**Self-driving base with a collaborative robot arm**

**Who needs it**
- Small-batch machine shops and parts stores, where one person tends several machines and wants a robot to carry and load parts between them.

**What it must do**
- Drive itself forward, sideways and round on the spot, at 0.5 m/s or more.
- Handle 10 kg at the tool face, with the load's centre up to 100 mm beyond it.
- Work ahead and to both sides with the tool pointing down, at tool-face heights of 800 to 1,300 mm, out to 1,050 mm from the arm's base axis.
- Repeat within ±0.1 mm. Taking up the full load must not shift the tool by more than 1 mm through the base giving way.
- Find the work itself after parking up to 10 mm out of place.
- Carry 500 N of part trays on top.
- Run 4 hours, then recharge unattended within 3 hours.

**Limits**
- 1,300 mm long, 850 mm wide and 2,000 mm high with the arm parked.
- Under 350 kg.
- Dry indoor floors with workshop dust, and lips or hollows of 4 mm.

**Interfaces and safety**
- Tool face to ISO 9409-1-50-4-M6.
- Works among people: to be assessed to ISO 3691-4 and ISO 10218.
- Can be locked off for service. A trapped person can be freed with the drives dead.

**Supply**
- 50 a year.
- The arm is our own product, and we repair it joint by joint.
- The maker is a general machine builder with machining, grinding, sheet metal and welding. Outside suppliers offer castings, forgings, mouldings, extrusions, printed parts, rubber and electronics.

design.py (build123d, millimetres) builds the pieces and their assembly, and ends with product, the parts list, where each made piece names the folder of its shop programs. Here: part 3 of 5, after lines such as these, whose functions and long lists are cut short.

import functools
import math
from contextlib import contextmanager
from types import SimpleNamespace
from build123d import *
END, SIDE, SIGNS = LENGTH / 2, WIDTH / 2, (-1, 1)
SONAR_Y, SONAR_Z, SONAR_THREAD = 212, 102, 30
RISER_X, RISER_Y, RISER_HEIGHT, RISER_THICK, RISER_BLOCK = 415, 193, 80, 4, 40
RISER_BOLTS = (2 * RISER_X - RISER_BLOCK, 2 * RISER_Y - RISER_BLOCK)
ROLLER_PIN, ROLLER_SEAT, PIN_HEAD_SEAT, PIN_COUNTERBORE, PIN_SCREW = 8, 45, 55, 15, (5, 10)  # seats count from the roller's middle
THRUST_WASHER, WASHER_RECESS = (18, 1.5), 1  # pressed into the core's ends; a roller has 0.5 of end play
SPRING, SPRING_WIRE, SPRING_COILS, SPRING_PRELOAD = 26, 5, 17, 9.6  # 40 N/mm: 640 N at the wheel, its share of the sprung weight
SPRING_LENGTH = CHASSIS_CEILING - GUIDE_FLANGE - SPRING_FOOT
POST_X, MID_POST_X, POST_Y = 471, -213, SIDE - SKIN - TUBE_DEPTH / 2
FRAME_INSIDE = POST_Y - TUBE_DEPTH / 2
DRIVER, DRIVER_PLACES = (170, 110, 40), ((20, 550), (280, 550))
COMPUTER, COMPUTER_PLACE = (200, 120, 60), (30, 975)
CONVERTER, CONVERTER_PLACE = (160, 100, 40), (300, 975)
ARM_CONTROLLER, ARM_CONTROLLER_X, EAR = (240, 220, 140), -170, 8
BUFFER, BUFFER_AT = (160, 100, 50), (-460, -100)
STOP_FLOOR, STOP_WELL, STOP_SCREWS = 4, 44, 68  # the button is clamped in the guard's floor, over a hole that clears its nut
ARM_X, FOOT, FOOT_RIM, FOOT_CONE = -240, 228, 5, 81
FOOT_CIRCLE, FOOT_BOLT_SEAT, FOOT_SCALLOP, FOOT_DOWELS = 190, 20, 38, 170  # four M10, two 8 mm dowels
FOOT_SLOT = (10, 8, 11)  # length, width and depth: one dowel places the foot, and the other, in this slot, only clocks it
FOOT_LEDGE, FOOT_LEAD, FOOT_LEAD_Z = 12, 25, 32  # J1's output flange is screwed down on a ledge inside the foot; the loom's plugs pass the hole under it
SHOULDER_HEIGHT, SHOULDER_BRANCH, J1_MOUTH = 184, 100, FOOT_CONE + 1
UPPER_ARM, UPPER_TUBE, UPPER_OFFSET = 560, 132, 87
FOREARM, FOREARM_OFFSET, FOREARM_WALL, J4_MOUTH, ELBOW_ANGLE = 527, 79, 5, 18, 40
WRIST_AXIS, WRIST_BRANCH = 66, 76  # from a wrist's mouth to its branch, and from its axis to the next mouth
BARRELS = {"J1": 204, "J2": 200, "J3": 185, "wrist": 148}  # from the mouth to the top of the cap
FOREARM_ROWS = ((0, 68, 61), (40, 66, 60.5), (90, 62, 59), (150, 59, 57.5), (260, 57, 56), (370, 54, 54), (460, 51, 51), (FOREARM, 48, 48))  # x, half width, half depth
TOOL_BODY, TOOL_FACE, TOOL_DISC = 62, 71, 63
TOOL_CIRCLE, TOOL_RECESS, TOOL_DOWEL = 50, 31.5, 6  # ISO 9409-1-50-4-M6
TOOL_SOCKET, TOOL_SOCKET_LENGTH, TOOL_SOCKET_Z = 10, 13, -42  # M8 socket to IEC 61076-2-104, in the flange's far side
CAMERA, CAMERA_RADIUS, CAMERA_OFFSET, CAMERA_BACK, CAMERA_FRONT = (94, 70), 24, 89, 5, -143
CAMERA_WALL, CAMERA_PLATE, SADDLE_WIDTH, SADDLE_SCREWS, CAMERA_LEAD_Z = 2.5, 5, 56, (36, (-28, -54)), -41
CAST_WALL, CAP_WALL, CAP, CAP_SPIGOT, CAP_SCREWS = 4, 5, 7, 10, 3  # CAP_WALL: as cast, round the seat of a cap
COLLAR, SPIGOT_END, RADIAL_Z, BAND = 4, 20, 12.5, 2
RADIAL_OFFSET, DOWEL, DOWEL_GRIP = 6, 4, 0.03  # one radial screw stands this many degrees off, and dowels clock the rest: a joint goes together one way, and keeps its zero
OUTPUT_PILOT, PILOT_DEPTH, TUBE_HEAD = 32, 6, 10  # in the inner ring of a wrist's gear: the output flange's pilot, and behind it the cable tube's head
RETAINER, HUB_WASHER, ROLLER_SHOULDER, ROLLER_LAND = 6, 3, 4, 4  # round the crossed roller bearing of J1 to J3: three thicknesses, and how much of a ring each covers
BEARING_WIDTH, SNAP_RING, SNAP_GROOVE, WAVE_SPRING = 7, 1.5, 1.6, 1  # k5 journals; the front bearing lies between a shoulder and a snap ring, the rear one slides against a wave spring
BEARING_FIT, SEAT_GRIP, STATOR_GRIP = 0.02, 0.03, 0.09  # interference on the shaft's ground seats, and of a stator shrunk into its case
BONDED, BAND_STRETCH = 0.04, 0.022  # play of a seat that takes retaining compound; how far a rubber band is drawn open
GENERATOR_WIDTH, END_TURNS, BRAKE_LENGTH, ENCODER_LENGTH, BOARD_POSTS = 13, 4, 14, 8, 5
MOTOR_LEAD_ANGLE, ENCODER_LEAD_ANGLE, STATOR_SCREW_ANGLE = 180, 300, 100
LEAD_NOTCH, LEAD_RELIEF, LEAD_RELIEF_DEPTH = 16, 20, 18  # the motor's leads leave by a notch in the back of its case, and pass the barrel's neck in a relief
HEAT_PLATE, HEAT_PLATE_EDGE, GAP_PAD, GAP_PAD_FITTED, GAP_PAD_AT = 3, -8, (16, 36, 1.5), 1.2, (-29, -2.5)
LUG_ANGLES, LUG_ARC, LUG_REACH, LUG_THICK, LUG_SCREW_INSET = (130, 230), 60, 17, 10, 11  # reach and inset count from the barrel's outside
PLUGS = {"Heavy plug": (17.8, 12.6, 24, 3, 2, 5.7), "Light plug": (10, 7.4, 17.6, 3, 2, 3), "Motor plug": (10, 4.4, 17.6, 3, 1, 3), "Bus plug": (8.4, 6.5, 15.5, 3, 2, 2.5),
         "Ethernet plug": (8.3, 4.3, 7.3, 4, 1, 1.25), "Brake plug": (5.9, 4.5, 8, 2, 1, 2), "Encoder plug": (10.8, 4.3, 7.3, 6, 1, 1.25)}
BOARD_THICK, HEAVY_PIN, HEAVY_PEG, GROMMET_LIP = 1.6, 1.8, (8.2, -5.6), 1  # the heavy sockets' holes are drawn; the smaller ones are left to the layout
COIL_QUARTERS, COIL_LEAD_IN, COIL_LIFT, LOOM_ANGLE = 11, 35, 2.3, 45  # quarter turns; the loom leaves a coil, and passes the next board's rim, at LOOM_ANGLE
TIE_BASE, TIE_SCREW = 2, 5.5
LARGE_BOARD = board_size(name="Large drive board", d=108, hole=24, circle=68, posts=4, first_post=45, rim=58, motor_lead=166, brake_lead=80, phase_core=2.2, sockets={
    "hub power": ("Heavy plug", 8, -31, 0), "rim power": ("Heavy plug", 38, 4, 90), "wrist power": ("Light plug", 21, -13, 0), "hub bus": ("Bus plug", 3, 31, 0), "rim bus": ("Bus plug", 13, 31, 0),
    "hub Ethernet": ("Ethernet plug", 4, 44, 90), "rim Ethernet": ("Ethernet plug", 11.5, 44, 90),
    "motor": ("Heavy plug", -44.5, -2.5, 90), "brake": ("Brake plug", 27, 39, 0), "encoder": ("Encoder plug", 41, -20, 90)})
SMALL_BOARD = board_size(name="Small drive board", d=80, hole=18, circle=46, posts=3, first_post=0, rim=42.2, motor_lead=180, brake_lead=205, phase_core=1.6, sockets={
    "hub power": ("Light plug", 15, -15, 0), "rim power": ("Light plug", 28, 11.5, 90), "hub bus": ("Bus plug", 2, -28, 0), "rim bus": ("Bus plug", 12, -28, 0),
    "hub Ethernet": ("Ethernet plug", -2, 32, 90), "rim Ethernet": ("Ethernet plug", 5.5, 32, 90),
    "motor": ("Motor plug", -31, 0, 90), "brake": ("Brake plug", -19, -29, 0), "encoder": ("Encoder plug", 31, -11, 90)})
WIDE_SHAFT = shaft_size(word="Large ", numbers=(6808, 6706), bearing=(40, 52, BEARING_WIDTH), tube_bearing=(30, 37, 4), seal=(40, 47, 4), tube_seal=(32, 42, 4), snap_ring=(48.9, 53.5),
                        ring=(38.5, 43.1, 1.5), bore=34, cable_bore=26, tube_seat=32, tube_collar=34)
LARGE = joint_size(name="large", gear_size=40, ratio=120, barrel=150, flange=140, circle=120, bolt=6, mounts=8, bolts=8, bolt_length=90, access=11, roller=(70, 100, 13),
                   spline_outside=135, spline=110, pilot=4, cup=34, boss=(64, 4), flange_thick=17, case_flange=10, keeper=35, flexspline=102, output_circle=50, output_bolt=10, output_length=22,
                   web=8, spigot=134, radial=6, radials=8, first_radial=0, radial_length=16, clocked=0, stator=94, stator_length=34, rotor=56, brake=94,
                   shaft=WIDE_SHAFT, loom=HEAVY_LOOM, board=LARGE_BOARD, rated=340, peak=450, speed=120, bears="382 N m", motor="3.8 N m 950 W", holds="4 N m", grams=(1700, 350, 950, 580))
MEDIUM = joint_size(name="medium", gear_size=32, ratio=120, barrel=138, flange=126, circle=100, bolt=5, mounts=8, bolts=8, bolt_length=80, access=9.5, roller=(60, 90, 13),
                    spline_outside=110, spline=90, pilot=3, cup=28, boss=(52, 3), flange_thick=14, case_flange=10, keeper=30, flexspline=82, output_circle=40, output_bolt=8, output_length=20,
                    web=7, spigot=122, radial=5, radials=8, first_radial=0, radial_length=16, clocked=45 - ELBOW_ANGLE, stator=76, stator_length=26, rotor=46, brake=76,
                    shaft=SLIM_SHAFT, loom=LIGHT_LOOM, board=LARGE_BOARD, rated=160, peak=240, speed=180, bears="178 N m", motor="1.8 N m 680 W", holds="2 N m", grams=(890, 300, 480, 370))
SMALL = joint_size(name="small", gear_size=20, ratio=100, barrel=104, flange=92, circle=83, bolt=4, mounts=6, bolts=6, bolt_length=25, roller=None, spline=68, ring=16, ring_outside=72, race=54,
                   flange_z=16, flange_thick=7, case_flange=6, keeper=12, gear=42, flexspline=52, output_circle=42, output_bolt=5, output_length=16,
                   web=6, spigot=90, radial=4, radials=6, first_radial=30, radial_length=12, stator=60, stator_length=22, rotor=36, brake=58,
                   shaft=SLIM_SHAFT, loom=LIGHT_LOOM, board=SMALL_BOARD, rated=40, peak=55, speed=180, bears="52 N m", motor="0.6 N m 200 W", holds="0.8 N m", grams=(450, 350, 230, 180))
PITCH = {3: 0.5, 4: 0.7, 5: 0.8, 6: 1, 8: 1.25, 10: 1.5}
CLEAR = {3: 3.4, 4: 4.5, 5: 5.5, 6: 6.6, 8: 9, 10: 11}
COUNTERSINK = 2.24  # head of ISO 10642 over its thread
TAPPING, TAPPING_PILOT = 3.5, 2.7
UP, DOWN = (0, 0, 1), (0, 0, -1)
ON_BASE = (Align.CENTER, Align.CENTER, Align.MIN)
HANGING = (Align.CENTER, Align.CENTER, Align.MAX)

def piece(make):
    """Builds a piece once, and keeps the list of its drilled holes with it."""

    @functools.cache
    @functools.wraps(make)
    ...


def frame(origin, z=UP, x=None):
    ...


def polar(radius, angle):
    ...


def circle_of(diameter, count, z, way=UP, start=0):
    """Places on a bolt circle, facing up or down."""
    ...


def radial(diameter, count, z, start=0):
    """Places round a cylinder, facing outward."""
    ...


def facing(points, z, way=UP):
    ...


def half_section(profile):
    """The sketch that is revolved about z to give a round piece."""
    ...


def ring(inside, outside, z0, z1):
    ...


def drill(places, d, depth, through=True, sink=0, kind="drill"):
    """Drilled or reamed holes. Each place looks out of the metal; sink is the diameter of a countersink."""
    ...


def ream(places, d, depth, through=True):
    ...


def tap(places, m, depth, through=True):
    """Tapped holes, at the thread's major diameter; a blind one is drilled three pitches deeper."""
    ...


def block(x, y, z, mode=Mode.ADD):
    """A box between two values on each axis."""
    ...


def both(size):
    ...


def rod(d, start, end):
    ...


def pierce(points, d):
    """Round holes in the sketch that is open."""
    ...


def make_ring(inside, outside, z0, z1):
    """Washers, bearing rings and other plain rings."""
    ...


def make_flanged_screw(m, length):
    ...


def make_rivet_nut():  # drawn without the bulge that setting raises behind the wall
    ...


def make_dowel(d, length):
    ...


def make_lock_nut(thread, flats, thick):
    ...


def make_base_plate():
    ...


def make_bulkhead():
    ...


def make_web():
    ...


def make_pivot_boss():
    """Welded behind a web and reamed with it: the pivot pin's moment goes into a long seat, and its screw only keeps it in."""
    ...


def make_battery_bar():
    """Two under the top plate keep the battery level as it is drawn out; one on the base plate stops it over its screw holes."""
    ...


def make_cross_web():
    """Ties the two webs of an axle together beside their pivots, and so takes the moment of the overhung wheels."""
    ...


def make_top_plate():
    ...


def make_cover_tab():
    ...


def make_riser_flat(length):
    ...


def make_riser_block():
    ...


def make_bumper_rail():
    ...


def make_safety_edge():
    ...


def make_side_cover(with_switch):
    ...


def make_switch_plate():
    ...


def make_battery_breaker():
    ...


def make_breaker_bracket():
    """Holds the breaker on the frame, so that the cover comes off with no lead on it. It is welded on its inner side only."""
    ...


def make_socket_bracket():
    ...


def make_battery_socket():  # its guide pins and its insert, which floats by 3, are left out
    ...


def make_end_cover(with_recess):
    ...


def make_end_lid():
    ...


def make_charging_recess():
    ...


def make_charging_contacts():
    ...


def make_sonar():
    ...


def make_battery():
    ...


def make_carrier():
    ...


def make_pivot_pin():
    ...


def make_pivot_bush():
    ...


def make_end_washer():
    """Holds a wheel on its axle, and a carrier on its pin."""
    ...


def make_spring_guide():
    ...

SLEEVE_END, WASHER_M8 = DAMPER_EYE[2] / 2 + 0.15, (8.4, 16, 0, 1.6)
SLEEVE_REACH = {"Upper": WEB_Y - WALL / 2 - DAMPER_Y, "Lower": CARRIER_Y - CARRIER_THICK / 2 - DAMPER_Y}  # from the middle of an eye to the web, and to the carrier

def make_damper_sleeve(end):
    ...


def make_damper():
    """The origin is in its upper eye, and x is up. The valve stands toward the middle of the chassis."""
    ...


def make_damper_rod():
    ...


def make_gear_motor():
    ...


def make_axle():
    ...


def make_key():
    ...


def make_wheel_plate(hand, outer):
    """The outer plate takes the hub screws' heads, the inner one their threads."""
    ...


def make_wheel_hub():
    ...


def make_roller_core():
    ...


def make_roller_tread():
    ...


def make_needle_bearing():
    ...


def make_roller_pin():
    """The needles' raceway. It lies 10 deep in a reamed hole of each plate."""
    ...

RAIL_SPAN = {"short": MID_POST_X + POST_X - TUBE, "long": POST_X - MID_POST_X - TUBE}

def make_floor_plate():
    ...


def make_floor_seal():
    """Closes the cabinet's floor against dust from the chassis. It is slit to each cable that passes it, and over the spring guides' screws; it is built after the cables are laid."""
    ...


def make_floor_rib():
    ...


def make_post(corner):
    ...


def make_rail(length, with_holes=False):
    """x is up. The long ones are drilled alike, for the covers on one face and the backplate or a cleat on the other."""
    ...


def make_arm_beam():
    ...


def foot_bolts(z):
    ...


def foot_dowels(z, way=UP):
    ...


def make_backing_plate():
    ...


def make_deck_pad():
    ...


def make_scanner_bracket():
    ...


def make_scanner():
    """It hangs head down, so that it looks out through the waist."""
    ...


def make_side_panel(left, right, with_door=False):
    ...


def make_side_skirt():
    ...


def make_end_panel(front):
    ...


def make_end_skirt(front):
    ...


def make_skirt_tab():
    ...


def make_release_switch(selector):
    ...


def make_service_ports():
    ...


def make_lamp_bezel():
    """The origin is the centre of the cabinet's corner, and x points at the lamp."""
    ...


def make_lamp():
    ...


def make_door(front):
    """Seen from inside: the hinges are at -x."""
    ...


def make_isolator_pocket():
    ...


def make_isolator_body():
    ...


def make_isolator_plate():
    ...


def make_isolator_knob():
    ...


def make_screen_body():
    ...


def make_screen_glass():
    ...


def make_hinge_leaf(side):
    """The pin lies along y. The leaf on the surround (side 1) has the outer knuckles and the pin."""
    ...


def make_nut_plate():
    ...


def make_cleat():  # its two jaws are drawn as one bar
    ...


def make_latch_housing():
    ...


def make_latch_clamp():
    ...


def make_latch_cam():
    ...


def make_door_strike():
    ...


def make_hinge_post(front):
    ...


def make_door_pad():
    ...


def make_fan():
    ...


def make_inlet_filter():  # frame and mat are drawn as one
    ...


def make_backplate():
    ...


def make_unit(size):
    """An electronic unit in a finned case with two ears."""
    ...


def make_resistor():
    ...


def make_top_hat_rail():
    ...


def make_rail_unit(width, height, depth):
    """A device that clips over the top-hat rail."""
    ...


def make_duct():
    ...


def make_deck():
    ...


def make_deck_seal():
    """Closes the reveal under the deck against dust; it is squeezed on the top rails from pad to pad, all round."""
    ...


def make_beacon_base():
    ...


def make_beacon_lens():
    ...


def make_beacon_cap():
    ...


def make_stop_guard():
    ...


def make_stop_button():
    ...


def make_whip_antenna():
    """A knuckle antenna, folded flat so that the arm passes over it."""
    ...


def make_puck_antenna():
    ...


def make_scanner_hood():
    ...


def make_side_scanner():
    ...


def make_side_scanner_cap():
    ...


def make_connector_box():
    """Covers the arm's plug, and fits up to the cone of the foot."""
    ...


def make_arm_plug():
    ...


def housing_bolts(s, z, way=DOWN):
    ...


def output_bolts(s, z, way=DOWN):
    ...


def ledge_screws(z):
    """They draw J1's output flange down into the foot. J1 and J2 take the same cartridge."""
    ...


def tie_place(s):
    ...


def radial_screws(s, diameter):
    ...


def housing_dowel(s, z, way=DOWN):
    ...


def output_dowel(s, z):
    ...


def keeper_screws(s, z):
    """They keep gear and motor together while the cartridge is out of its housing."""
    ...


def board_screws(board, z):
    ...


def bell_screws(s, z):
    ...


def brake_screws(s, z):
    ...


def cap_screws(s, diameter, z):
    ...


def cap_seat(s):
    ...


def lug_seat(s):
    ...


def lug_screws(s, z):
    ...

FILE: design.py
def motor_case_profile(s):
    """It is centred by a lip over a set's spline, or on a unit's pilot."""
    h, wall, stack, back, rim = s.shaft, s.gear + 1, s.stator_z + END_TURNS, s.stator_z - 1, s.flange - 0.4
    seat, shoulder, groove, relief, seal_floor = h.bearing_outside + BEARING_FIT, h.bearing_outside - 3, s.front_bearing + BEARING_WIDTH, s.front_bearing - 0.8, wall + h.seal[2]
    front = [(s.spline, s.case_z), (s.spline_outside, s.case_z), (s.spline_outside, s.case_z - s.pilot, 0.5), (rim, s.case_z - s.pilot)] if s.roller else [(s.spline, s.case_z, 1), (rim, s.case_z)]
    return [*front, (rim, s.seat, 0.5), (s.case_back, s.seat), (s.case_back, s.case_end, 0.5), (s.case_bore, s.case_end, 0.5), (s.case_bore, stack),
            (s.stator - 4, stack), (s.stator - 4, back), (seat, back, 0.3), (seat, groove + SNAP_GROOVE), (h.snap_ring[1], groove + SNAP_GROOVE), (h.snap_ring[1], groove), (seat, groove), (seat, s.front_bearing),
            (shoulder, s.front_bearing), (shoulder, relief), (h.seal_lip, relief), (h.seal_lip, seal_floor), (h.seal[1], seal_floor), (h.seal[1], wall, 0.5), (s.spline, wall)]


def stator_screw(s, diameter):
    """It holds the stator when the warm case has grown away from it."""
    return radial(diameter, 1, s.stator_z + s.stator_length / 2, STATOR_SCREW_ANGLE)


def toward_leads(width, radius, z0, z1):
    """A bar from the axis out along the motor's leads."""
    return Rot(0, 0, MOTOR_LEAD_ANGLE) * Solid.make_box(radius, width, z1 - z0, Plane((0, -width / 2, z0)))


@piece
def make_motor_case(s):
    with BuildPart() as case:
        revolve(half_section(motor_case_profile(s)), Axis.Z)
        add(toward_leads(LEAD_NOTCH, s.case_back, s.rear_bearing - END_TURNS, s.case_end), mode=Mode.SUBTRACT)
        drill(housing_bolts(s, s.case_z), CLEAR[s.bolt], s.case_flange)
        if s.roller:
            ream(housing_dowel(s, s.case_z), DOWEL + DOWEL_GRIP, s.case_flange)
            drill(keeper_screws(s, s.seat), CLEAR[4], s.case_flange, sink=4 * COUNTERSINK + 2 * SUNK)
        else:
            drill(housing_dowel(s, s.case_z), CLEAR[DOWEL], s.case_flange)
            tap(keeper_screws(s, s.case_z), 3, s.case_flange)
        tap(bell_screws(s, s.case_end), 3, 8, through=False)
        tap(stator_screw(s, s.case_back), 4, 7)
    return case.part


def motor_lead(s):
    """Radius and height at which the leads leave the stator's boss."""
    return s.case_back / 2 - 3.5, s.rear_bearing - END_TURNS / 2 + 0.5


@piece
def make_stator(s):
    """The stack between its potted end turns. The leads leave by a boss on the rear ones, which slides into the case's notch."""
    front, back, turns = s.stator_z + END_TURNS, s.rear_bearing - END_TURNS, s.stator - 6
    with BuildPart() as stator:
        revolve(half_section([(0, s.stator_z), (turns, s.stator_z, 1), (turns, front), (s.stator, front), (s.stator, back), (turns, back), (turns, s.rear_bearing, 1), (0, s.rear_bearing)]), Axis.Z)
        add(toward_leads(LEAD_NOTCH - 0.4, motor_lead(s)[0], back + 0.2, s.rear_bearing))
        add(rod(s.rotor + 1, (0, 0, s.stator_z), (0, 0, s.rear_bearing)), mode=Mode.SUBTRACT)
    return stator.part


def end_bell_profile(s):
    front, floor = s.case_end - 3, s.rear_bearing + BEARING_WIDTH + WAVE_SPRING
    seat, spigot, bore = s.shaft.bearing_outside + BEARING_FIT, s.case_bore - 0.06, s.shaft.spring_bore
    return [(seat, front, 0.5), (spigot, front, 0.5), (spigot, s.case_end), (s.case_back, s.case_end), (s.case_back, s.bell_end, 0.5), (bore, s.bell_end), (bore, floor), (seat, floor)]


@piece
def make_end_bell(s):
    with BuildPart() as bell:
        revolve(half_section(end_bell_profile(s)), Axis.Z)
        drill(bell_screws(s, s.bell_end), CLEAR[3], 9)
        tap(brake_screws(s, s.bell_end), 3, 9)
    return bell.part


def rotor_shaft_steps(s):
    """Diameter, start and end of each step, and whether it is ground."""
    h = s.shaft
    steps = [(h.generator_seat + SEAT_GRIP, s.gear, True), (h.journal + 0.01, s.front_bearing + BEARING_WIDTH, True), (h.collar, s.stator_z + END_TURNS, False), (h.rotor_seat + SEAT_GRIP, s.rear_bearing, True),
             (h.journal + 0.01, s.bell_end, True), (h.brake_seat - 0.08, s.ring_z, False), (h.encoder_seat - BONDED, s.encoder_z + 3, False)]
    starts = [s.generator_z] + [end for d, end, ground in steps]
    return [(d, start, end, ground) for start, (d, end, ground) in zip(starts, steps)]


def rotor_shaft_profile(s, stock=0):
    steps, profile = rotor_shaft_steps(s), []
    for k, (d, start, end, ground) in enumerate(steps):
        d += 2 * stock * ground
        profile += [(d, start, 0.3) if k < 2 else (d, start), (d, end, 0.3) if k > 2 else (d, end)]
    return [(s.shaft.bore, steps[0][1]), *profile, (s.shaft.bore, steps[-1][2])]

@piece
def make_rotor_shaft(s):
    with BuildPart() as shaft:
        revolve(half_section(rotor_shaft_profile(s)), Axis.Z)
        if s.roller:
            revolve(half_section(ring(s.shaft.ring[0], s.shaft.collar, s.shaft_ring_z, s.shaft_ring_z + SNAP_GROOVE)), Axis.Z, mode=Mode.SUBTRACT)
        for k in SIGNS:
            block(both(s.shaft.journal), (k * s.shaft.brake_flats / 2, k * s.shaft.journal), (s.bell_end, s.ring_z), Mode.SUBTRACT)
    return shaft.part


@piece
def make_brake_body(s):
    z, bore = s.bell_end, s.shaft.brake_hub + 1
    with BuildPart() as brake:
        revolve(half_section([(bore, z), (s.brake, z), (s.brake, s.encoder_z), (bore, s.encoder_z), (bore, z + 5), (s.brake - 14, z + 5), (s.brake - 14, z + 2), (bore, z + 2)]), Axis.Z)
        drill(brake_screws(s, s.encoder_z), CLEAR[3], BRAKE_LENGTH)
    return brake.part


@piece
def make_brake_disc(s):
    z, seat, hub = s.bell_end, s.shaft.brake_seat, s.shaft.brake_hub
    with BuildPart() as disc:
        revolve(half_section([(seat, z), (hub, z), (hub, z + 2.2), (s.brake - 16, z + 2.2), (s.brake - 16, z + 4.8), (hub, z + 4.8), (hub, s.ring_z), (seat, s.ring_z)]), Axis.Z)
        for k in SIGNS:
            block(both(seat / 2), (k * (s.shaft.brake_flats / 2 + 0.06), k * (seat / 2 + 1)), (z, s.ring_z))
    return disc.part


@piece
def make_encoder_head(s):
    """Its lid holds the bearing in which the cable tube, and so the output ring, runs true."""
    (_, outside, width), room, boss = s.shaft.tube_bearing, s.shaft.encoder_ring + 1, s.shaft.encoder_boss
    top, lid, seat, shoulder, crest = s.encoder_z + ENCODER_LENGTH, s.tube_bearing - 0.7, outside + BONDED, outside - 1.4, s.tube_bearing + width
    with BuildPart() as head:
        revolve(half_section([(room, s.encoder_z), (s.brake, s.encoder_z), (s.brake, top), (boss, top), (boss, crest), (seat, crest, 0.3), (seat, s.tube_bearing), (shoulder, s.tube_bearing),
                              (shoulder, lid), (room, lid)]), Axis.Z)
        with Locations(*board_screws(s.board, top)):
            Cylinder(3, BOARD_POSTS, align=ON_BASE)
        tap(board_screws(s.board, s.board_z), 3, 8, through=False)
        drill(brake_screws(s, top), CLEAR[3], ENCODER_LENGTH, sink=3 * COUNTERSINK)
    return head.part


@piece
def make_heat_plate(s):
    """Its notch clears the motor's leads and the pins of their socket."""
    with BuildPart() as plate:
        with BuildSketch():
            Circle(lug_seat(s) / 2 - 0.5)
            with Locations((HEAT_PLATE_EDGE, 0)):
                Rectangle(s.barrel, s.barrel, align=(Align.MAX, Align.CENTER), mode=Mode.INTERSECT)
            Circle(WIDE_SHAFT.encoder_boss / 2 + 0.5, mode=Mode.SUBTRACT)
            with Locations((GAP_PAD_AT[0] - GAP_PAD[0] / 2 - 0.5, 0)):
                RectangleRounded(s.barrel, GAP_PAD[1], 4, align=(Align.MAX, Align.CENTER), mode=Mode.SUBTRACT)
            pierce(board_screws(s.board, 0), 7)
            pierce(lug_screws(s, 0), CLEAR[3])
        extrude(amount=HEAT_PLATE)
    return plate.part


@piece
def make_gap_pad():  # drawn at its free thickness
    with BuildPart() as pad:
        Box(*GAP_PAD, align=ON_BASE)
    return pad.part


def contacts(plug):
    columns, rows, pitch = PLUGS[plug][3:]
    return [Pos((column - (columns - 1) / 2) * pitch, ((rows - 1) / 2 - row) * pitch) for column in range(columns) for row in range(rows)]


@piece
def make_drive_board(size):
    with BuildPart() as board:
        with BuildSketch():
            Circle(size.d / 2)
            Circle(size.hole / 2, mode=Mode.SUBTRACT)
            pierce(board_screws(size, 0), 3.2)
            for plug, x, y, turn in size.sockets.values():
                if plug == "Heavy plug":
                    pierce([Pos(x, y) * Rot(0, 0, turn) * at for at in [Pos(*HEAVY_PEG), *contacts(plug)]], HEAVY_PIN)
        extrude(amount=BOARD_THICK)
    return board.part


@piece
def make_plug(length, width, height, columns, rows, pitch):  # socket and plug are drawn as one, mated
    with BuildPart() as plug:
        Box(length, width, 0.55 * height, align=ON_BASE)
        Box(min(length - 0.8, columns * pitch + 0.6), width - 0.8, height, align=ON_BASE)
        block(both(pitch), (-width / 2 - 0.4, 0), (0.35 * height, 0.9 * height))  # latch and key
    return plug.part


def output_flange_profile(s):
    """On a wrist it has a pilot for the gear's inner ring; on J1 to J3, a hub that stands in the bearing and carries the flexspline."""
    h = s.shaft
    spigot = [(s.recess, -s.web), (s.recess, -SPIGOT_END, 0.5), (s.spigot - 0.12, -SPIGOT_END, 1), (s.spigot - 0.12, -COLLAR), (s.socket, -COLLAR), (s.socket, -1, 0.5)]
    if s.roller:
        neck, shoulder, hub = s.race - 4, s.roller[0] + 2 * ROLLER_LAND, s.roller[0] + BEARING_FIT
        return spigot + [(neck, -1), (neck, RETAINER - 1), (shoulder, RETAINER - 1), (shoulder, RETAINER), (hub, RETAINER), (hub, s.hub_z, 0.5),
                         (h.tube_seat, s.hub_z), (h.tube_seat, s.tube_z, 0.3), (h.tube_collar + 0.5, s.tube_z), (h.tube_collar + 0.5, -s.web)]
    pilot, end = OUTPUT_PILOT - 0.03, PILOT_DEPTH - 2.5
    return spigot + [(s.race - 2, -1), (s.race - 2, 0), (pilot, 0), (pilot, end, 0.5), (h.cable_bore, end), (h.cable_bore, -s.web, 1)]


def tie_screw(z):
    return facing([(0, TIE_SCREW)], z, DOWN)


@piece
def make_output_flange(s):
    with BuildPart() as flange:
        revolve(half_section(output_flange_profile(s)), Axis.Z)
        if s.roller:
            tap(output_bolts(s, s.hub_z, UP), s.output_bolt, s.output_length - s.boss[1] - 0.5, through=False)
            drill([Rot(0, 0, s.clocked) * at for at in housing_bolts(s, -SPIGOT_END)], s.access, SPIGOT_END - 1)  # the cartridge's bolts go in through these
        else:
            drill(output_bolts(s, -s.web), CLEAR[s.output_bolt], s.web, sink=s.output_bolt * COUNTERSINK)
            ream(output_dowel(s, -s.web), DOWEL - DOWEL_GRIP, s.web)
        if s is LARGE:
            tap(ledge_screws(-SPIGOT_END), s.bolt, SPIGOT_END - 1)
        tap([tie_place(s) * at for at in tie_screw(0)], 3, s.web - 1, through=s is not MEDIUM)
        tap(radial_screws(s, s.spigot), s.radial, (s.spigot - s.recess) / 2)
    return flange.part


def cable_tube_steps(s):
    """The ground steps, each with its start and end: the head, a pilot for a set's flexspline, the seal's land, and the journal for the encoder's ring and bearing."""
    h = s.shaft
    pilot = [(h.tube_seat - 0.02, s.cup_z + s.boss[1])] if s.roller and h.tube_seat > h.tube else []
    head = h.tube_seat + SEAT_GRIP if s.roller else h.tube_seat - BONDED
    steps = [(head, s.tube_head), *pilot, (h.tube - 0.02, s.output_ring_z), (h.tube_journal - 0.03, s.tube_end)]
    return [(d, start, end) for start, (d, end) in zip([s.tube_z] + [end for d, end in steps], steps)]


def cable_tube_profile(s, stock=0):
    h, steps = s.shaft, cable_tube_steps(s)
    profile = [(h.cable_bore, s.tube_z - 2), (h.tube_collar, s.tube_z - 2), (h.tube_collar, s.tube_z)]
    for (d, start, end), following in zip(steps, [d for d, start, end in steps[1:]] + [h.cable_bore]):
        profile += [(d + 2 * stock, start), (d + 2 * stock, end, 0.3) if d - following > 0.6 else (d + 2 * stock, end)]
    return profile + [(h.cable_bore, s.tube_end, 0.3)]


@piece
def make_cable_tube(s):
    """It turns with the output. Its head is pressed in at J1 to J3 and bonded in a wrist, which also seals it."""
    with BuildPart() as tube:
        revolve(half_section(cable_tube_profile(s)), Axis.Z)
    return tube.part


@piece
def make_cable_bush(h):
    hole = h.cable_bore
    with BuildPart() as bush:
        revolve(half_section([(h.bush_bore, -1.2, 0.5), (hole + 3, -1.2), (hole + 3, 0), (hole + 0.08, 0), (hole + 0.08, 3.5), (hole - 0.2, 4), (hole - 0.2, 10, 0.2), (h.bush_bore, 10, 0.2)]), Axis.Z)
    return bush.part


@piece
def make_grommet(s):  # the slit by which it opens is left out
    neck, lip, top = s.board.hole + 0.2, s.board.hole + 2 * GROMMET_LIP, BOARD_THICK + 3
    with BuildPart() as grommet:
        revolve(half_section([(0, -1), (lip, -1, 0.5), (lip, 0), (neck, 0), (neck, BOARD_THICK), (lip, BOARD_THICK), (lip, top, 1), (0, top)]), Axis.Z)
        block(both(s.loom.width), both(s.loom.thick), (-1, top), Mode.SUBTRACT)
    return grommet.part


@piece
def make_loom_tie(loom):
    top = -COIL_LIFT - loom.width
    with BuildPart() as tie:
        with BuildSketch():
            SlotCenterPoint((0, TIE_SCREW / 2), (0, TIE_SCREW), 8)
        extrude(amount=-TIE_BASE)
        block(both(loom.thick + 1.6), both(2.5), (-TIE_BASE, top - 0.8))
        block(both(loom.thick), both(2.5), (-COIL_LIFT, top), Mode.SUBTRACT)
        drill(tie_screw(-TIE_BASE), CLEAR[3], TIE_BASE, sink=3 * COUNTERSINK)
    return tie.part


def cap_profile(s):
    spigot = cap_seat(s) - 0.1
    return [(spigot - 8, -CAP_SPIGOT), (spigot, -CAP_SPIGOT, 0.5), (spigot, 0), (s.barrel, 0), (s.barrel, CAP), (0, CAP), (0, CAP - 2), (spigot - 14, CAP - 2), (spigot - 8, CAP - 5)]


@piece
def make_joint_cap(s):
    with BuildPart() as cap:
        revolve(half_section(cap_profile(s)), Axis.Z)
        fillet(cap.edges().group_by(Axis.Z)[-1], CAP - 2)
        tap(cap_screws(s, cap_seat(s), 0), 3, 4)
    return cap.part


def band_bore(s):
    return s.socket - round(BAND_STRETCH * s.socket + 0.2)


@piece
def make_joint_band(s):  # it covers the screws that join two links
    with BuildPart() as band:
        revolve(half_section(ring(band_bore(s), s.barrel, -SPIGOT_END - 1, -0.5)), Axis.Z)
    return band.part


# ---------------------------------------------------------------- arm links
# Each casting is parted in its xz plane, which holds all its axes.
# A mouth is a barrel that takes a cartridge; a socket takes the output flange of the joint before or after it.
SOCKET_DEPTH, RING_LENGTH, MACHINING, SUNK, BLEND = SPIGOT_END + 1, 14, 2, 0.3, 3


def mouth(s, place, length):
    return SimpleNamespace(s=s, place=place, end=length - CAP)


def socket(s, place):
    return SimpleNamespace(s=s, place=place)


def revolved(profile, place):
    return place * Solid.revolve(half_section(profile).face(), 360, Axis.Z)


def blended(solids):
    """One body, with a fillet where the solids run into each other."""
    with BuildPart() as body:
        add(solids)
        curves = [edge for edge in body.edges() if edge.geom_type not in (GeomType.LINE, GeomType.CIRCLE)]
        fillet([edge for edge in curves if sum(solid.distance_to(edge @ 0.4) < 0.01 for solid in solids) > 1], BLEND)
    return body.part.solids()


def lug(s):
    """A ledge inside a barrel for the heat plate, as cast, astride the x axis."""
    with BuildPart() as ledge:
        revolve(half_section(ring(s.barrel - 2 * LUG_REACH, s.barrel, s.lug_z - LUG_THICK, s.lug_z + MACHINING)), Axis.Z, LUG_ARC)
        fillet(ledge.edges(), MACHINING - 0.5)
    return Rot(0, 0, -LUG_ARC / 2) * ledge.part


def barrel_room(m):
    """The cored inside of a barrel, with stock in its mouth and on its lugs."""
    s, inside, rim, rim_z = m.s, m.s.barrel - 2 * CAST_WALL, m.s.barrel - 2 * CAP_WALL, m.end - CAP_SPIGOT - 2
    front, neck, back = s.flange - 2 * MACHINING, s.case - 2 * MACHINING, s.seat + RING_LENGTH
    with BuildSketch(Plane.XZ) as section:
        Polygon((0, 0), (front / 2, 0), (front / 2, s.seat - MACHINING), (neck / 2, s.seat - MACHINING), (neck / 2, back), (inside / 2, back + (inside - neck) / 4),
                (inside / 2, rim_z - 4), (rim / 2, rim_z), (rim / 2, m.end), (0, m.end), align=None)
        fillet([corner for corner in section.vertices() if corner.X > neck / 2 and 0 < corner.Y < m.end], 3)
    with BuildPart() as room:
        revolve(section.sketch, Axis.Z)
        for angle in LUG_ANGLES if s.cooled else ():
            add(Rot(0, 0, angle) * lug(s), mode=Mode.SUBTRACT)
            on_wall = [edge for edge in room.edges(Select.LAST) if all(abs(math.hypot(at.X, at.Y) - inside / 2) < 0.01 and abs(at.Z - s.lug_z) < LUG_THICK + 1 for at in edge.positions([0, 0.5, 1]))]
            fillet(on_wall, BLEND)
    return m.place * room.part.solid()


def branch_room(room, *mouths):
    """The cored inside of a branch or tube: it keeps clear of each barrel's front, and is rounded where it ends there."""
    with BuildPart() as core:
        add(room)
        for m in mouths:
            radius, front = m.s.barrel / 2 - 0.5, m.s.seat + RING_LENGTH + 2
            kept = rod(2 * radius, (0, 0, -1), (0, 0, front))
            add(m.place * kept.fillet(BLEND, kept.edges().sort_by(Axis.Z)[-1:]), mode=Mode.SUBTRACT)
            spots = {edge: Plane(m.place).to_local_coords(edge @ 0.4) for edge in core.edges() if edge.geom_type not in (GeomType.LINE, GeomType.CIRCLE)}
            fillet([edge for edge, at in spots.items() if abs(math.hypot(at.X, at.Y) - radius) < 0.01 and at.Z < front - 0.01], 2)
    return core.part.solid()


def branch_link(s, next_size, length, height, branch):
    """A barrel with a socket at its side, on +x."""
    m, k = mouth(s, Location(), length), socket(next_size, frame((branch, 0, height), (1, 0, 0), UP))
    outside = [rod(s.barrel, (0, 0, 0), (0, 0, m.end)), rod(next_size.socket, (0, 0, height), (branch - COLLAR, 0, height))]
    inside = [branch_room(rod(next_size.spigot - 3, (0, 0, height), (branch - COLLAR, 0, height)), m)]
    return SimpleNamespace(mouths=[m], sockets=[k], outside=blended(outside), inside=inside)


@functools.cache
def shoulder():
    return branch_link(LARGE, LARGE, BARRELS["J1"], SHOULDER_HEIGHT - J1_MOUTH, SHOULDER_BRANCH)


@functools.cache
def wrist():
    return branch_link(SMALL, SMALL, BARRELS["wrist"], WRIST_AXIS, WRIST_BRANCH)


@functools.cache
def upper_arm():
    mouths = [mouth(LARGE, Location(), BARRELS["J2"]), mouth(MEDIUM, frame((UPPER_ARM, 0, 0), x=(-1, 0, 0)), BARRELS["J3"])]
    ends = (0, 0, UPPER_OFFSET), (UPPER_ARM, 0, UPPER_OFFSET)
    outside = [rod(UPPER_TUBE, *ends)] + [m.place * rod(m.s.barrel, (0, 0, 0), (0, 0, m.end)) for m in mouths]
    inside = [branch_room(rod(UPPER_TUBE - 2 * CAST_WALL, *ends), *mouths)]
    return SimpleNamespace(mouths=mouths, sockets=[], outside=blended(outside), inside=inside)


def forearm_body(wall):
    """Lofted from a dome behind the elbow to the wrist."""
    x, width, depth = FOREARM_ROWS[0]
    dome = [(-(width - wall) * math.sin(a), (width - wall) * math.cos(a), (depth - wall) * math.cos(a)) for a in map(math.radians, (86, 76, 64, 50, 34, 17))]
    rows = dome + [(x, width - wall, depth - wall) for x, width, depth in FOREARM_ROWS]
    middles = [max(FOREARM_OFFSET, SOCKET_DEPTH + 1 + depth) for x, width, depth in FOREARM_ROWS[:1] * len(dome) + FOREARM_ROWS]
    return Solid.make_loft([Wire([Edge.make_ellipse(width, depth, Plane((x, 0, -z), (0, 1, 0), (1, 0, 0)))]) for (x, width, depth), z in zip(rows, middles)])


@functools.cache
def forearm():
    m, k = mouth(SMALL, frame((FOREARM, 0, -J4_MOUTH), DOWN, (-1, 0, 0)), BARRELS["wrist"]), socket(MEDIUM, Location())
    neck = lambda d, taper: revolved([(0, -COLLAR), (d, -COLLAR), (d, -SOCKET_DEPTH - 20), (d - taper, -FOREARM_OFFSET), (0, -FOREARM_OFFSET)], Location())
    outside = [forearm_body(0), neck(MEDIUM.socket, 6), m.place * rod(SMALL.barrel, (0, 0, 0), (0, 0, m.end))]
    inside = [branch_room(forearm_body(FOREARM_WALL), m), neck(MEDIUM.spigot - 3, 3)]
    return SimpleNamespace(mouths=[m], sockets=[k], outside=blended(outside), inside=inside)


def cut_radial_holes(s, place):
    drill([place * at for at in radial_screws(s, s.socket)], CLEAR[s.radial], (s.socket - s.spigot) / 2, sink=s.radial * COUNTERSINK + 2 * SUNK)


def lead_relief(m):
    return m.place * Pos(*polar(m.s.case / 2 + 4 - LEAD_RELIEF / 2, MOTOR_LEAD_ANGLE), m.s.seat)


def machined_casting(link):
    with BuildPart() as casting:
        add(link.outside)
        add(link.inside + [barrel_room(m) for m in link.mouths], mode=Mode.SUBTRACT)
        for m in link.mouths:
            s, deep = m.s, m.s.seat + RING_LENGTH + 2
            add(revolved([(0, 0), (s.flange + 1, 0), (s.flange, 0.5), (s.flange, s.seat), (s.case, s.seat), (s.case, deep), (0, deep)], m.place), mode=Mode.SUBTRACT)
            add(m.place * rod(cap_seat(s), (0, 0, m.end - CAP_SPIGOT - 1), (0, 0, m.end)), mode=Mode.SUBTRACT)
            add(lead_relief(m) * rod(LEAD_RELIEF, (0, 0, 0), (0, 0, LEAD_RELIEF_DEPTH)), mode=Mode.SUBTRACT)
            if s.cooled:
                add(m.place * rod(lug_seat(s), (0, 0, s.lug_z), (0, 0, m.end)), mode=Mode.SUBTRACT)
                tap([m.place * at for at in lug_screws(s, s.lug_z)], 3, LUG_THICK)
            tap([m.place * at for at in housing_bolts(s, s.seat)], s.bolt, RING_LENGTH + 6)
            ream([m.place * at for at in housing_dowel(s, s.seat)], DOWEL - DOWEL_GRIP, 8, through=False)
            drill([m.place * at for at in cap_screws(s, s.barrel, m.end)], CLEAR[3], 3.5, sink=3 * COUNTERSINK + SUNK)
        for k in link.sockets:
            d = k.s.spigot
            add(revolved([(0, -COLLAR), (d + 1, -COLLAR), (d, -COLLAR - 0.5), (d, -SOCKET_DEPTH), (0, -SOCKET_DEPTH)], k.place), mode=Mode.SUBTRACT)
            cut_radial_holes(k.s, k.place)
    return casting.part


@piece
def make_shoulder_housing():
    return machined_casting(shoulder())


@piece
def make_upper_arm():
    return machined_casting(upper_arm())


@piece
def make_forearm():
    return machined_casting(forearm())


@piece
def make_wrist_housing():
    return machined_casting(wrist())


LEDGE_TOP, COLLAR_ROOM = J1_MOUTH - SPIGOT_END, J1_MOUTH - COLLAR - 0.5
LEDGE_BOTTOM = LEDGE_TOP - FOOT_LEDGE
ARM_FOOT = [(LARGE.spigot, 0, 0.5), (FOOT, 0, 0.5), (FOOT, FOOT_RIM), (LARGE.barrel, FOOT_CONE), (LARGE.socket + 0.5, FOOT_CONE), (LARGE.socket + 0.5, COLLAR_ROOM), (LARGE.spigot, COLLAR_ROOM, 0.5),
            (LARGE.spigot, LEDGE_TOP), (LARGE.recess + 1, LEDGE_TOP), (LARGE.recess + 1, LEDGE_BOTTOM, 0.5), (LARGE.spigot, LEDGE_BOTTOM)]


@piece
def make_arm_foot():
    with BuildPart() as foot:
        revolve(half_section(ARM_FOOT), Axis.Z)
        with Locations(*foot_bolts(FOOT_BOLT_SEAT)):
            Cylinder(FOOT_SCALLOP / 2, FOOT_CONE, align=ON_BASE, mode=Mode.SUBTRACT)
        drill(foot_bolts(FOOT_BOLT_SEAT), CLEAR[10], FOOT_BOLT_SEAT)
        ream(foot_dowels(0, DOWN)[:1], 8, 14, through=False)
        with BuildSketch():
            with Locations((-FOOT_DOWELS / 2, 0)):
                SlotOverall(*FOOT_SLOT[:2])
        extrude(amount=FOOT_SLOT[2], mode=Mode.SUBTRACT)
        drill([frame((FOOT / 2 - 5, 0, FOOT_LEAD_Z), (1, 0, 0))], FOOT_LEAD, 45)  # cable way
        drill(ledge_screws(LEDGE_BOTTOM), CLEAR[LARGE.bolt], FOOT_LEDGE)
    return foot.part


# The tool flange and the camera are drawn in J6's frame: x is up, and the tool face lies at -z.
TOOL_RECESS_DEPTH, TOOL_FLOOR, SADDLE_FLAT = 6, 58, 49
TOOL_FLANGE = [(0, TOOL_RECESS_DEPTH - TOOL_FACE), (TOOL_RECESS, TOOL_RECESS_DEPTH - TOOL_FACE), (TOOL_RECESS, -TOOL_FACE, 0.5), (TOOL_DISC, -TOOL_FACE, 1), (TOOL_DISC, -TOOL_BODY), (SMALL.barrel, -TOOL_BODY, 3),
               (SMALL.barrel, -SOCKET_DEPTH - 0.5), (SMALL.socket, -SOCKET_DEPTH - 0.5), (SMALL.socket, -COLLAR), (SMALL.spigot, -COLLAR, 0.5), (SMALL.spigot, -TOOL_FLOOR, 2), (0, -TOOL_FLOOR)]


TOOL_SOCKET_PLACE = frame((0, SMALL.barrel / 2, TOOL_SOCKET_Z), (0, 1, 0))


def saddle_screws(x):
    return [frame((x, k * SADDLE_SCREWS[0] / 2, z), (1, 0, 0)) for k in SIGNS for z in SADDLE_SCREWS[1]]


@piece
def make_tool_flange():
    with BuildPart() as flange:
        revolve(half_section(TOOL_FLANGE), Axis.Z)
        tap(circle_of(TOOL_CIRCLE, 4, -TOOL_FACE, DOWN, start=45), 6, TOOL_FACE - TOOL_FLOOR)
        ream(circle_of(TOOL_CIRCLE, 4, -TOOL_FACE, DOWN)[::3], TOOL_DOWEL, 8, through=False)
        cut_radial_holes(SMALL, Location())
        tap(saddle_screws(SADDLE_FLAT + 2), 4, 12)
        drill([frame((SMALL.barrel / 2, 0, CAMERA_LEAD_Z), (1, 0, 0))], 10, 10)  # cable way
        ream([TOOL_SOCKET_PLACE], TOOL_SOCKET, 8)
    return flange.part


@piece
def make_tool_socket():
    with BuildPart() as jack:
        grip = TOOL_SOCKET + 0.05
        revolve(half_section([(0, -TOOL_SOCKET_LENGTH), (grip, -TOOL_SOCKET_LENGTH, 0.5), (grip, 0), (12, 0), (12, 1.5, 0.4), (8, 1.5), (8, -6), (5.5, -6), (5.5, 0), (0, 0)]), Axis.Z)
    return jack.part


def camera_outline(inset, z):
    with BuildSketch(Plane((CAMERA_OFFSET, 0, z))) as outline:
        RectangleRounded(CAMERA[1] - 2 * inset, CAMERA[0] - 2 * inset, CAMERA_RADIUS - inset)
    return outline.sketch


SHELL_BACK, SHELL_SCREWS = CAMERA_BACK - CAMERA_PLATE, [(CAMERA_OFFSET, k * (CAMERA[0] / 2 - 7)) for k in SIGNS]
CAMERA_SCREWS = [(CAMERA_OFFSET + 14, k * 14) for k in SIGNS]
SADDLE_TOP, CHEEK = 62, 5


@piece
def make_camera_mount():
    """The camera's back, with a saddle that sits on the tool flange; two cheeks inside the shell brace one on the other."""
    with BuildPart() as mount:
        extrude(camera_outline(0, SHELL_BACK), CAMERA_PLATE)
        block((40, SADDLE_TOP), both(SADDLE_WIDTH), (2 - TOOL_BODY, CAMERA_BACK - 1))
        with BuildSketch(Plane.XZ.offset(SADDLE_WIDTH / 2), Plane.XZ.offset(CHEEK - SADDLE_WIDTH / 2)):
            Polygon((SADDLE_TOP, 2 - TOOL_BODY), (SADDLE_TOP + 8, 2 - TOOL_BODY), (CAMERA_OFFSET + 28, SHELL_BACK), (SADDLE_TOP, SHELL_BACK), align=None)
        extrude(amount=-CHEEK)
        add(rod(SMALL.barrel, (0, 0, -TOOL_BODY), (0, 0, -SOCKET_DEPTH - 1)), mode=Mode.SUBTRACT)
        add(rod(SMALL.barrel + 2, (0, 0, -SOCKET_DEPTH - 1), (0, 0, CAMERA_BACK)), mode=Mode.SUBTRACT)
        drill(saddle_screws(SADDLE_TOP), CLEAR[4], 20)
        drill([frame((SADDLE_TOP, 0, CAMERA_LEAD_Z), (1, 0, 0))], 10, 12)
        drill(facing(SHELL_SCREWS + CAMERA_SCREWS, CAMERA_BACK), CLEAR[4], CAMERA_PLATE)
    return mount.part


@piece
def make_camera_shell():
    with BuildPart() as shell:
        extrude(camera_outline(0, SHELL_BACK), CAMERA_FRONT - SHELL_BACK)
        extrude(camera_outline(CAMERA_WALL, SHELL_BACK), CAMERA_FRONT - SHELL_BACK + 5, mode=Mode.SUBTRACT)
        extrude(camera_outline(6, SHELL_BACK), CAMERA_FRONT - SHELL_BACK, mode=Mode.SUBTRACT)
        extrude(camera_outline(1.5, CAMERA_FRONT), 2.1, mode=Mode.SUBTRACT)
        block((40, SADDLE_TOP + 0.3), both(SADDLE_WIDTH + 0.6), (1.7 - TOOL_BODY, CAMERA_BACK), Mode.SUBTRACT)
        with Locations(*[(x, y, SHELL_BACK) for x, y in SHELL_SCREWS]):
            Box(10, 10, 14, align=HANGING)
        drill(facing(SHELL_SCREWS, SHELL_BACK), TAPPING_PILOT, 11, through=False)
    return shell.part


@piece
def make_camera_window():
    with BuildPart() as pane:
        extrude(camera_outline(1.7, CAMERA_FRONT), 2)
    return pane.part


@piece
def make_camera():
    x = CAMERA_OFFSET + 8
    with BuildPart() as camera:
        block((x - 20, x + 20), both(44), (SHELL_BACK - 70, SHELL_BACK))
        add(rod(36, (x, 0, SHELL_BACK - 70), (x, 0, CAMERA_FRONT + 8)))
        tap(facing(CAMERA_SCREWS, SHELL_BACK), 4, 9, through=False)
    return camera.part


# ---------------------------------------------------------------- list of pieces
WHITE, FRAME_GREY, ARM_GREY, HOOD_GREY = "#e8e8ec paint", "#8d8d93 paint", "#a5a197 paint", "#b4b4bb paint"
BLACK, DARK, RED = "black plastic", "#45453f plastic", "#d8261f plastic"
S235, DC01, GALVANISED, ALUMINIUM, CASTING = "mild steel S235", "steel DC01", "galvanised steel DX51D", "aluminium 6061-T6", "aluminium A356"
catalogue = {}


def made(name, material, finish, make, *sizes, **words):
    catalogue[name] = (functools.partial(make, *sizes), {"folder": name.lower().replace(" ", "_"), "material": material, "finish": finish, **words})


def bought(name, as_, finish, grams, make, *sizes, **words):
    catalogue[name] = (functools.partial(make, *sizes), {"bought": as_, "finish": finish, **({"grams": grams} if grams else {}), **words})


def thread(male, d, pitch, z0, z1):
    return [{"male": male, "d": d, "pitch": pitch, "from": [0, 0, z0], "to": [0, 0, z1]}]


made("Base plate", S235, FRAME_GREY, make_base_plate)
made("Bulkhead", S235, FRAME_GREY, make_bulkhead)
made("Web", S235, FRAME_GREY, make_web)
made("Pivot boss", S235, FRAME_GREY, make_pivot_boss)
made("Cross web", S235, FRAME_GREY, make_cross_web)
made("Battery bar", S235, FRAME_GREY, make_battery_bar)
made("Breaker bracket", S235, FRAME_GREY, make_breaker_bracket)
made("Socket bracket", S235, FRAME_GREY, make_socket_bracket)
made("Top plate", S235, WHITE, make_top_plate)
made("Cover tab", S235, FRAME_GREY, make_cover_tab)
made("Riser block", S235, FRAME_GREY, make_riser_block)
made("Riser side", S235, FRAME_GREY, make_riser_flat, RISER_BOLTS[0] - RISER_BLOCK)
made("Riser end", S235, FRAME_GREY, make_riser_flat, RISER_BOLTS[1] - RISER_BLOCK)
made("Bumper rail", S235, FRAME_GREY, make_bumper_rail)
made("Switch side cover", DC01, WHITE, make_side_cover, True)
made("Plain side cover", DC01, WHITE, make_side_cover, False)
made("Switch plate", DC01, WHITE, make_switch_plate)
made("Front cover", DC01, WHITE, make_end_cover, True)
made("Rear cover", DC01, WHITE, make_end_cover, False)
made("End lid", DC01, WHITE, make_end_lid)
made("Charging recess", DC01, "#77776f paint", make_charging_recess)
made("Carrier", ALUMINIUM, "aluminium", make_carrier)
made("Pivot pin", "steel C45", "zinc steel", make_pivot_pin)
made("End washer", S235, "zinc steel", make_end_washer)
made("Spring guide", "free-cutting steel 11SMnPb30", "zinc steel", make_spring_guide)
made("Suspension spring", "spring steel", "blackened steel", make_ring, SPRING - 2 * SPRING_WIRE, SPRING, 0, SPRING_LENGTH)
for end in SLEEVE_REACH:
    made(f"{end} damper sleeve", "free-cutting steel 11SMnPb30", "zinc steel", make_damper_sleeve, end)
made("Wheel hub", ALUMINIUM, "aluminium", make_wheel_hub)
HANDS = {1: "Right", -1: "Left"}
for hand, word in HANDS.items():
    made(f"{word} outer plate", ALUMINIUM, WHITE, make_wheel_plate, hand, True)
    made(f"{word} inner plate", ALUMINIUM, WHITE, make_wheel_plate, hand, False)
made("Roller core", ALUMINIUM, "aluminium", make_roller_core)
made("Roller tread", "TPU", "#a98557 plastic", make_roller_tread)
bought("Pivot bush", "flanged bronze bush with PTFE lining, ISO 3547, 25x28x11.5", "bronze", 17, make_pivot_bush, material="phosphor bronze")
DAMPER_UNIT = "hydraulic lock-out damper, stroke 22, 1.5 kN s/m, holds 2 kN, with self-aligning eyes and a solenoid valve 24 V 5 W that is shut without current"
bought("Damper", DAMPER_UNIT, "#2f3136 paint", 350, make_damper, material=S235)
bought("Damper rod", DAMPER_UNIT, "chrome", 80, make_damper_rod, material="hardened shaft steel")
bought("Damper washer", "ISO7089 M8", "steel", 0, make_ring, *WASHER_M8)
GEAR_MOTOR = "servo gear motor 48 V 400 W, planetary gearbox 50:1, brake 24 V, encoder 1024 lines"
bought("Gear motor", GEAR_MOTOR, "#2f3136 paint", 3600, make_gear_motor)
bought("Gear motor axle", GEAR_MOTOR, "steel", 900, make_axle, material="alloy steel 42CrMo4")
bought("Wheel key", "parallel key DIN 6885 A 8x7x63", "steel", 27, make_key, material="steel C45")
bought("Needle bearing", "drawn cup needle bearing HK0812-2RS, 8x12x12", "steel", 4, make_needle_bearing, material="bearing steel 100Cr6")
bought("Thrust washer", "polymer thrust washer 8x18x1.5", DARK, 0.4, make_ring, ROLLER_PIN + 0.25, THRUST_WASHER[0] + 0.08, 0, THRUST_WASHER[1], material="PA6-GF30")
bought("Roller pin", "precision shaft 8 h6 x 110, hardened to 60 HRC and ground, tapped M5 at both ends", "steel", 40, make_roller_pin, material="hardened shaft steel")
bought("Pin screw", "flanged button head screw ISO 7380-2 M5x10", "steel", 2.6, make_flanged_screw, *PIN_SCREW, material="bolt steel 23MnB4", threads=thread(True, PIN_SCREW[0], PITCH[PIN_SCREW[0]], 0, -PIN_SCREW[1]))
bought("Dowel", "ISO2338 8x20", "steel", 0, make_dowel, 8, 20)
bought("Battery", "LiFePO4 battery pack 48 V 60 Ah 120 A with two handles, BMS protection, fuse, thermistor and a drawer plug that is dead until its pilot contact is home", "#25272b paint", 29000, make_battery)
bought("Battery socket", "self-aligning drawer connector socket 80 V, finger-safe: two contacts of 150 A, two of 40 A for charging, and a pilot contact", DARK, 160, make_battery_socket)
bought("Battery breaker", "rocker circuit breaker switch 80 V DC 100 A, two poles", RED, 220, make_battery_breaker)
bought("Charging contacts", "charging contact block 60 V 40 A, two poles", DARK, 260, make_charging_contacts)

bought("Safety edge", "rubber safety edge 25x30, self-adhesive, 24 V", "#d5352d rubber", 380, make_safety_edge, material="rubber EPDM")
bought("Sonar", "ultrasonic sensor M30 24 V", "#4038b8 plastic", 60, make_sonar, threads=thread(True, SONAR_THREAD, 1.5, 0, -38))
bought("Sonar nut", "lock nut M30x1.5", BLACK, 6, make_lock_nut, SONAR_THREAD, 36, 5, threads=thread(False, SONAR_THREAD, 1.5, 0, 5))

made("Floor plate", S235, WHITE, make_floor_plate)
made("Floor rib", S235, WHITE, make_floor_rib)
made("Corner post", S235, WHITE, make_post, True)
made("Middle post", S235, WHITE, make_post, False)
made("Long rail", S235, WHITE, make_rail, RAIL_SPAN["long"], True)
made("Short rail", S235, WHITE, make_rail, RAIL_SPAN["short"])
made("End rail", S235, WHITE, make_rail, 2 * FRAME_INSIDE)
made("Arm beam", S235, WHITE, make_arm_beam)
made("Backing plate", S235, WHITE, make_backing_plate)
made("Deck pad", S235, WHITE, make_deck_pad)
made("Scanner bracket", S235, "zinc steel", make_scanner_bracket)
made("Narrow panel", DC01, WHITE, make_side_panel, -POST_X, MID_POST_X)
made("Door surround", DC01, WHITE, make_side_panel, MID_POST_X, POST_X, True)
made("Wide panel", DC01, WHITE, make_side_panel, MID_POST_X, POST_X)
made("Side skirt", DC01, WHITE, make_side_skirt)
made("Front panel", DC01, WHITE, make_end_panel, True)
made("Rear panel", DC01, WHITE, make_end_panel, False)
made("Front skirt", DC01, WHITE, make_end_skirt, True)
made("Rear skirt", DC01, WHITE, make_end_skirt, False)
made("Skirt tab", S235, WHITE, make_skirt_tab)
made("Lamp bezel", "PA12", "#d2d2d4 plastic", make_lamp_bezel)
made("Front door", DC01, WHITE, make_door, True)
made("Side door", DC01, WHITE, make_door, False)
made("Isolator pocket", DC01, "#6f7572 paint", make_isolator_pocket)
made("Door strike", S235, WHITE, make_door_strike)
made("Front hinge post", S235, WHITE, make_hinge_post, True)
made("Side hinge post", S235, WHITE, make_hinge_post, False)
made("Nut plate", S235, WHITE, make_nut_plate)
made("Backplate", ALUMINIUM, "aluminium", make_backplate)
made("Deck", "aluminium 5052-H32", WHITE, make_deck)
made("Deck seal", "foam", "black rubber", make_deck_seal)
made("Floor seal", "foam", "black rubber", make_floor_seal)
made("Stop guard", "PA12", "#c9c318 plastic", make_stop_guard)
made("Scanner hood", "PA12", HOOD_GREY, make_scanner_hood)
made("Connector box", "PA12", "#6c6a60 paint", make_connector_box)
bought("Rivet nut", "blind rivet nut M4, countersunk head", "zinc steel", 1.2, make_rivet_nut, material="cold-heading steel C10C")
bought("Door pad", "self-adhesive foam strip 10x6", "black rubber", 1, make_door_pad, material="foam")
bought("Cleat", "cable cleat for four cables of 9 mm and two of 6", BLACK, 12, make_cleat, material="PA6")
bought("Scanner", "safety laser scanner 270 degrees 24 V 4 W with scan data by Ethernet", "#7c7a6c plastic", 700, make_scanner)
bought("Service ports", "panel sockets: Ethernet, HDMI and two USB", DARK, 70, make_service_ports)
bought("Lamp", "amber LED signal lamp 24 V 2 W", "#f6f230 plastic", 45, make_lamp)
ISOLATOR, TOUCHSCREEN, LATCH_UNIT, BUTT_HINGE = "lockable rotary isolator switch 60 V DC 100 A, four poles", "touchscreen 9 inch 24 V 8 W", "flush swing-handle cam latch", "cabinet butt hinge 68x85 that stops at 120 degrees"
bought("Isolator", ISOLATOR, DARK, 260, make_isolator_body)
bought("Isolator plate", ISOLATOR, "#8a4a2c plastic", 20, make_isolator_plate)
bought("Isolator knob", ISOLATOR, "#b81410 plastic", 50, make_isolator_knob)
bought("Touchscreen", TOUCHSCREEN, DARK, 800, make_screen_body)
bought("Touchscreen glass", TOUCHSCREEN, "#19f519 plastic", 90, make_screen_glass)
bought("Hinge fixed leaf", BUTT_HINGE, WHITE, 85, make_hinge_leaf, 1, material="zinc")
bought("Hinge door leaf", BUTT_HINGE, WHITE, 65, make_hinge_leaf, -1, material="zinc")
bought("Latch", LATCH_UNIT, WHITE, 190, make_latch_housing, material="zinc")
bought("Latch cam", LATCH_UNIT, "zinc steel", 45, make_latch_cam, material=S235)
bought("Latch clamp", "rear clamp for flush latch", BLACK, 25, make_latch_clamp)
bought("Fan", "filter fan 120 mm 24 V 3 W with finger guard", BLACK, 170, make_fan)
bought("Inlet filter", "filter frame 120 mm, tapped M4, with a dust mat that clips in from behind", BLACK, 60, make_inlet_filter)
bought("Wheel driver", "two-channel servo driver 48 V 2 x 25 A with separate 24 V inputs for logic and brakes, encoder outputs, braking shunt, safe stop 1 and safe torque off", "#30343a paint", 850, make_unit, DRIVER)
bought("Computer", "industrial computer 24 V 40 W with WLAN, CAN, six Ethernet ports, Power over Ethernet and inertial sensor", "aluminium", 1500, make_unit, COMPUTER)
bought("Converter", "DC-DC converter 48 V to 24 V 480 W, fused", "aluminium", 750, make_unit, CONVERTER)
bought("Arm controller", "arm motion controller 48 V 60 A with current limit, braking shunt, safe stop 1 and a fused 24 V output", "#24262a paint", 3600, make_unit, ARM_CONTROLLER)
bought("Buffer battery", "DC buffer module 24 V 3 Ah 15 A with LiFePO4 cells, charger, BMS protection, fuse, thermistor and a switch-off timer", "#30343a paint", 1300, make_unit, BUFFER)
bought("Top hat rail", "mounting rail EN 60715 35x7.5", "zinc steel", 178, make_top_hat_rail, material=GALVANISED)
bought("Cable duct", "slotted cable duct 50x50", "grey plastic", 162, make_duct)
bought("Control fuse", "fuse holder with fuse 16 A, two poles, rail clip", "#d9d9d4 plastic", 120, make_rail_unit, 36, 86, 70)
bought("Fuse holder", "fuse holder with fuses 63 A, 32 A and 32 A and a return bar, rail clip", "#d9d9d4 plastic", 300, make_rail_unit, 80, 86, 70)
bought("Contactor", "DC contactor 60 V 125 A, two poles and a mirror contact, coil 24 V, rail clip", "#55595f plastic", 480, make_rail_unit, 56, 80, 90)
bought("Precharge relay", "DC relay 60 V 16 A, two poles and a mirror contact, coil 24 V, rail clip", "#55595f plastic", 110, make_rail_unit, 18, 86, 70)
bought("Precharge resistor", "aluminium-housed resistor 4.7 ohm 50 W with thermal cut-out", "aluminium", 80, make_resistor)
bought("Brake relay", "two-channel safety relay 24 V DC 8 A, force-guided contacts in series, rail clip", "#e3c21b plastic", 150, make_rail_unit, 18, 96, 110)
bought("Safety controller", "two-channel safety controller 24 V 6 W with safe speed monitoring and instant and delayed outputs, rail clip", "#e3c21b plastic", 380, make_rail_unit, 100, 96, 110)
bought("Output module", "CAN output module 24 V, eight switched outputs of 0.5 A, rail clip", "#8f959b plastic", 120, make_rail_unit, 44, 96, 90)
bought("Terminal strip", "fused terminal strip 24 V, rail clip", "#8f959b plastic", 220, make_rail_unit, 80, 60, 56)
BEACON = "red LED beacon 24 V 3 W"
bought("Beacon base", BEACON, "#c9c9cd plastic", 60, make_beacon_base)
bought("Beacon lens", BEACON, "#f51d1d plastic", 60, make_beacon_lens)
bought("Beacon cap", BEACON, "#ececec plastic", 40, make_beacon_cap)
bought("Stop button", "emergency stop button switch 22 mm, two break contacts", RED, 70, make_stop_button, threads=thread(True, 22, 1.5, STOP_FLOOR, -8))
bought("Stop button nut", "lock nut M22x1.5", BLACK, 4, make_lock_nut, 22, 27, 5, threads=thread(False, 22, 1.5, 0, 5))
bought("Release selector", "key-operated selector switch 22 mm, eight positions", BLACK, 60, make_release_switch, True, threads=thread(True, 22, 1.5, 0, -12))
bought("Release button", "push button switch 22 mm, hold to run, two make contacts", "#2b5fa8 plastic", 40, make_release_switch, False, threads=thread(True, 22, 1.5, 0, -12))
bought("Whip antenna", "WLAN knuckle antenna, M10 stud", "#3a3432 plastic", 40, make_whip_antenna, threads=thread(True, 10, 1, 0, -18))
bought("Antenna nut", "lock nut M10x1", "brass", 4, make_lock_nut, 10, 16, 4, threads=thread(False, 10, 1, 0, 4))
bought("Puck antenna", "low-profile 5G antenna", "#55554f plastic", 110, make_puck_antenna)
SIDE_SCANNER = "laser scanner 24 V 3 W"
bought("Side scanner", SIDE_SCANNER, "#2f3533 plastic", 330, make_side_scanner)
bought("Side scanner cap", SIDE_SCANNER, "#e6e6ea plastic", 40, make_side_scanner_cap)
bought("Arm plug", "heavy-duty connector 48 V 70 A with bus, brake and Ethernet contacts, keyed", "#8b8f94 paint", 180, make_arm_plug)

made("Arm foot", ALUMINIUM, "aluminium", make_arm_foot)
made("Shoulder housing", CASTING, ARM_GREY, make_shoulder_housing)
made("Upper arm", CASTING, ARM_GREY, make_upper_arm)
made("Forearm", CASTING, ARM_GREY, make_forearm)
made("Wrist housing", CASTING, ARM_GREY, make_wrist_housing)
made("Tool flange", ALUMINIUM, ARM_GREY, make_tool_flange)
made("Camera mount", "PA12", ARM_GREY, make_camera_mount)
made("Camera shell", "PA12", ARM_GREY, make_camera_shell)
made("Camera window", "acrylic", "#b7b3a9 plastic", make_camera_window)
for board in (LARGE_BOARD, SMALL_BOARD):
    made(board.name, "FR4", "green plastic", make_drive_board, board)
for name, sold_as, grams in (("Heavy plug", "Mega-Fit connector, six contacts of 23 A for 2.5 mm2", 9), ("Light plug", "Micro-Fit connector, six contacts of 7 A for 0.75 mm2", 2),
                             ("Motor plug", "Micro-Fit connector, three contacts of 8 A for 0.75 mm2", 1), ("Bus plug", "Nano-Fit connector, six contacts of 6 A for 0.5 mm2", 1),
                             ("Ethernet plug", "JST GH connector, four contacts for 100BASE-TX", 0.2), ("Brake plug", "JST PH connector, two contacts of 2 A", 0.3), ("Encoder plug", "JST GH connector, six contacts", 0.3)):
    bought(name, sold_as + ", socket and keyed plug", "#e9e4d4 plastic", grams, make_plug, *PLUGS[name])
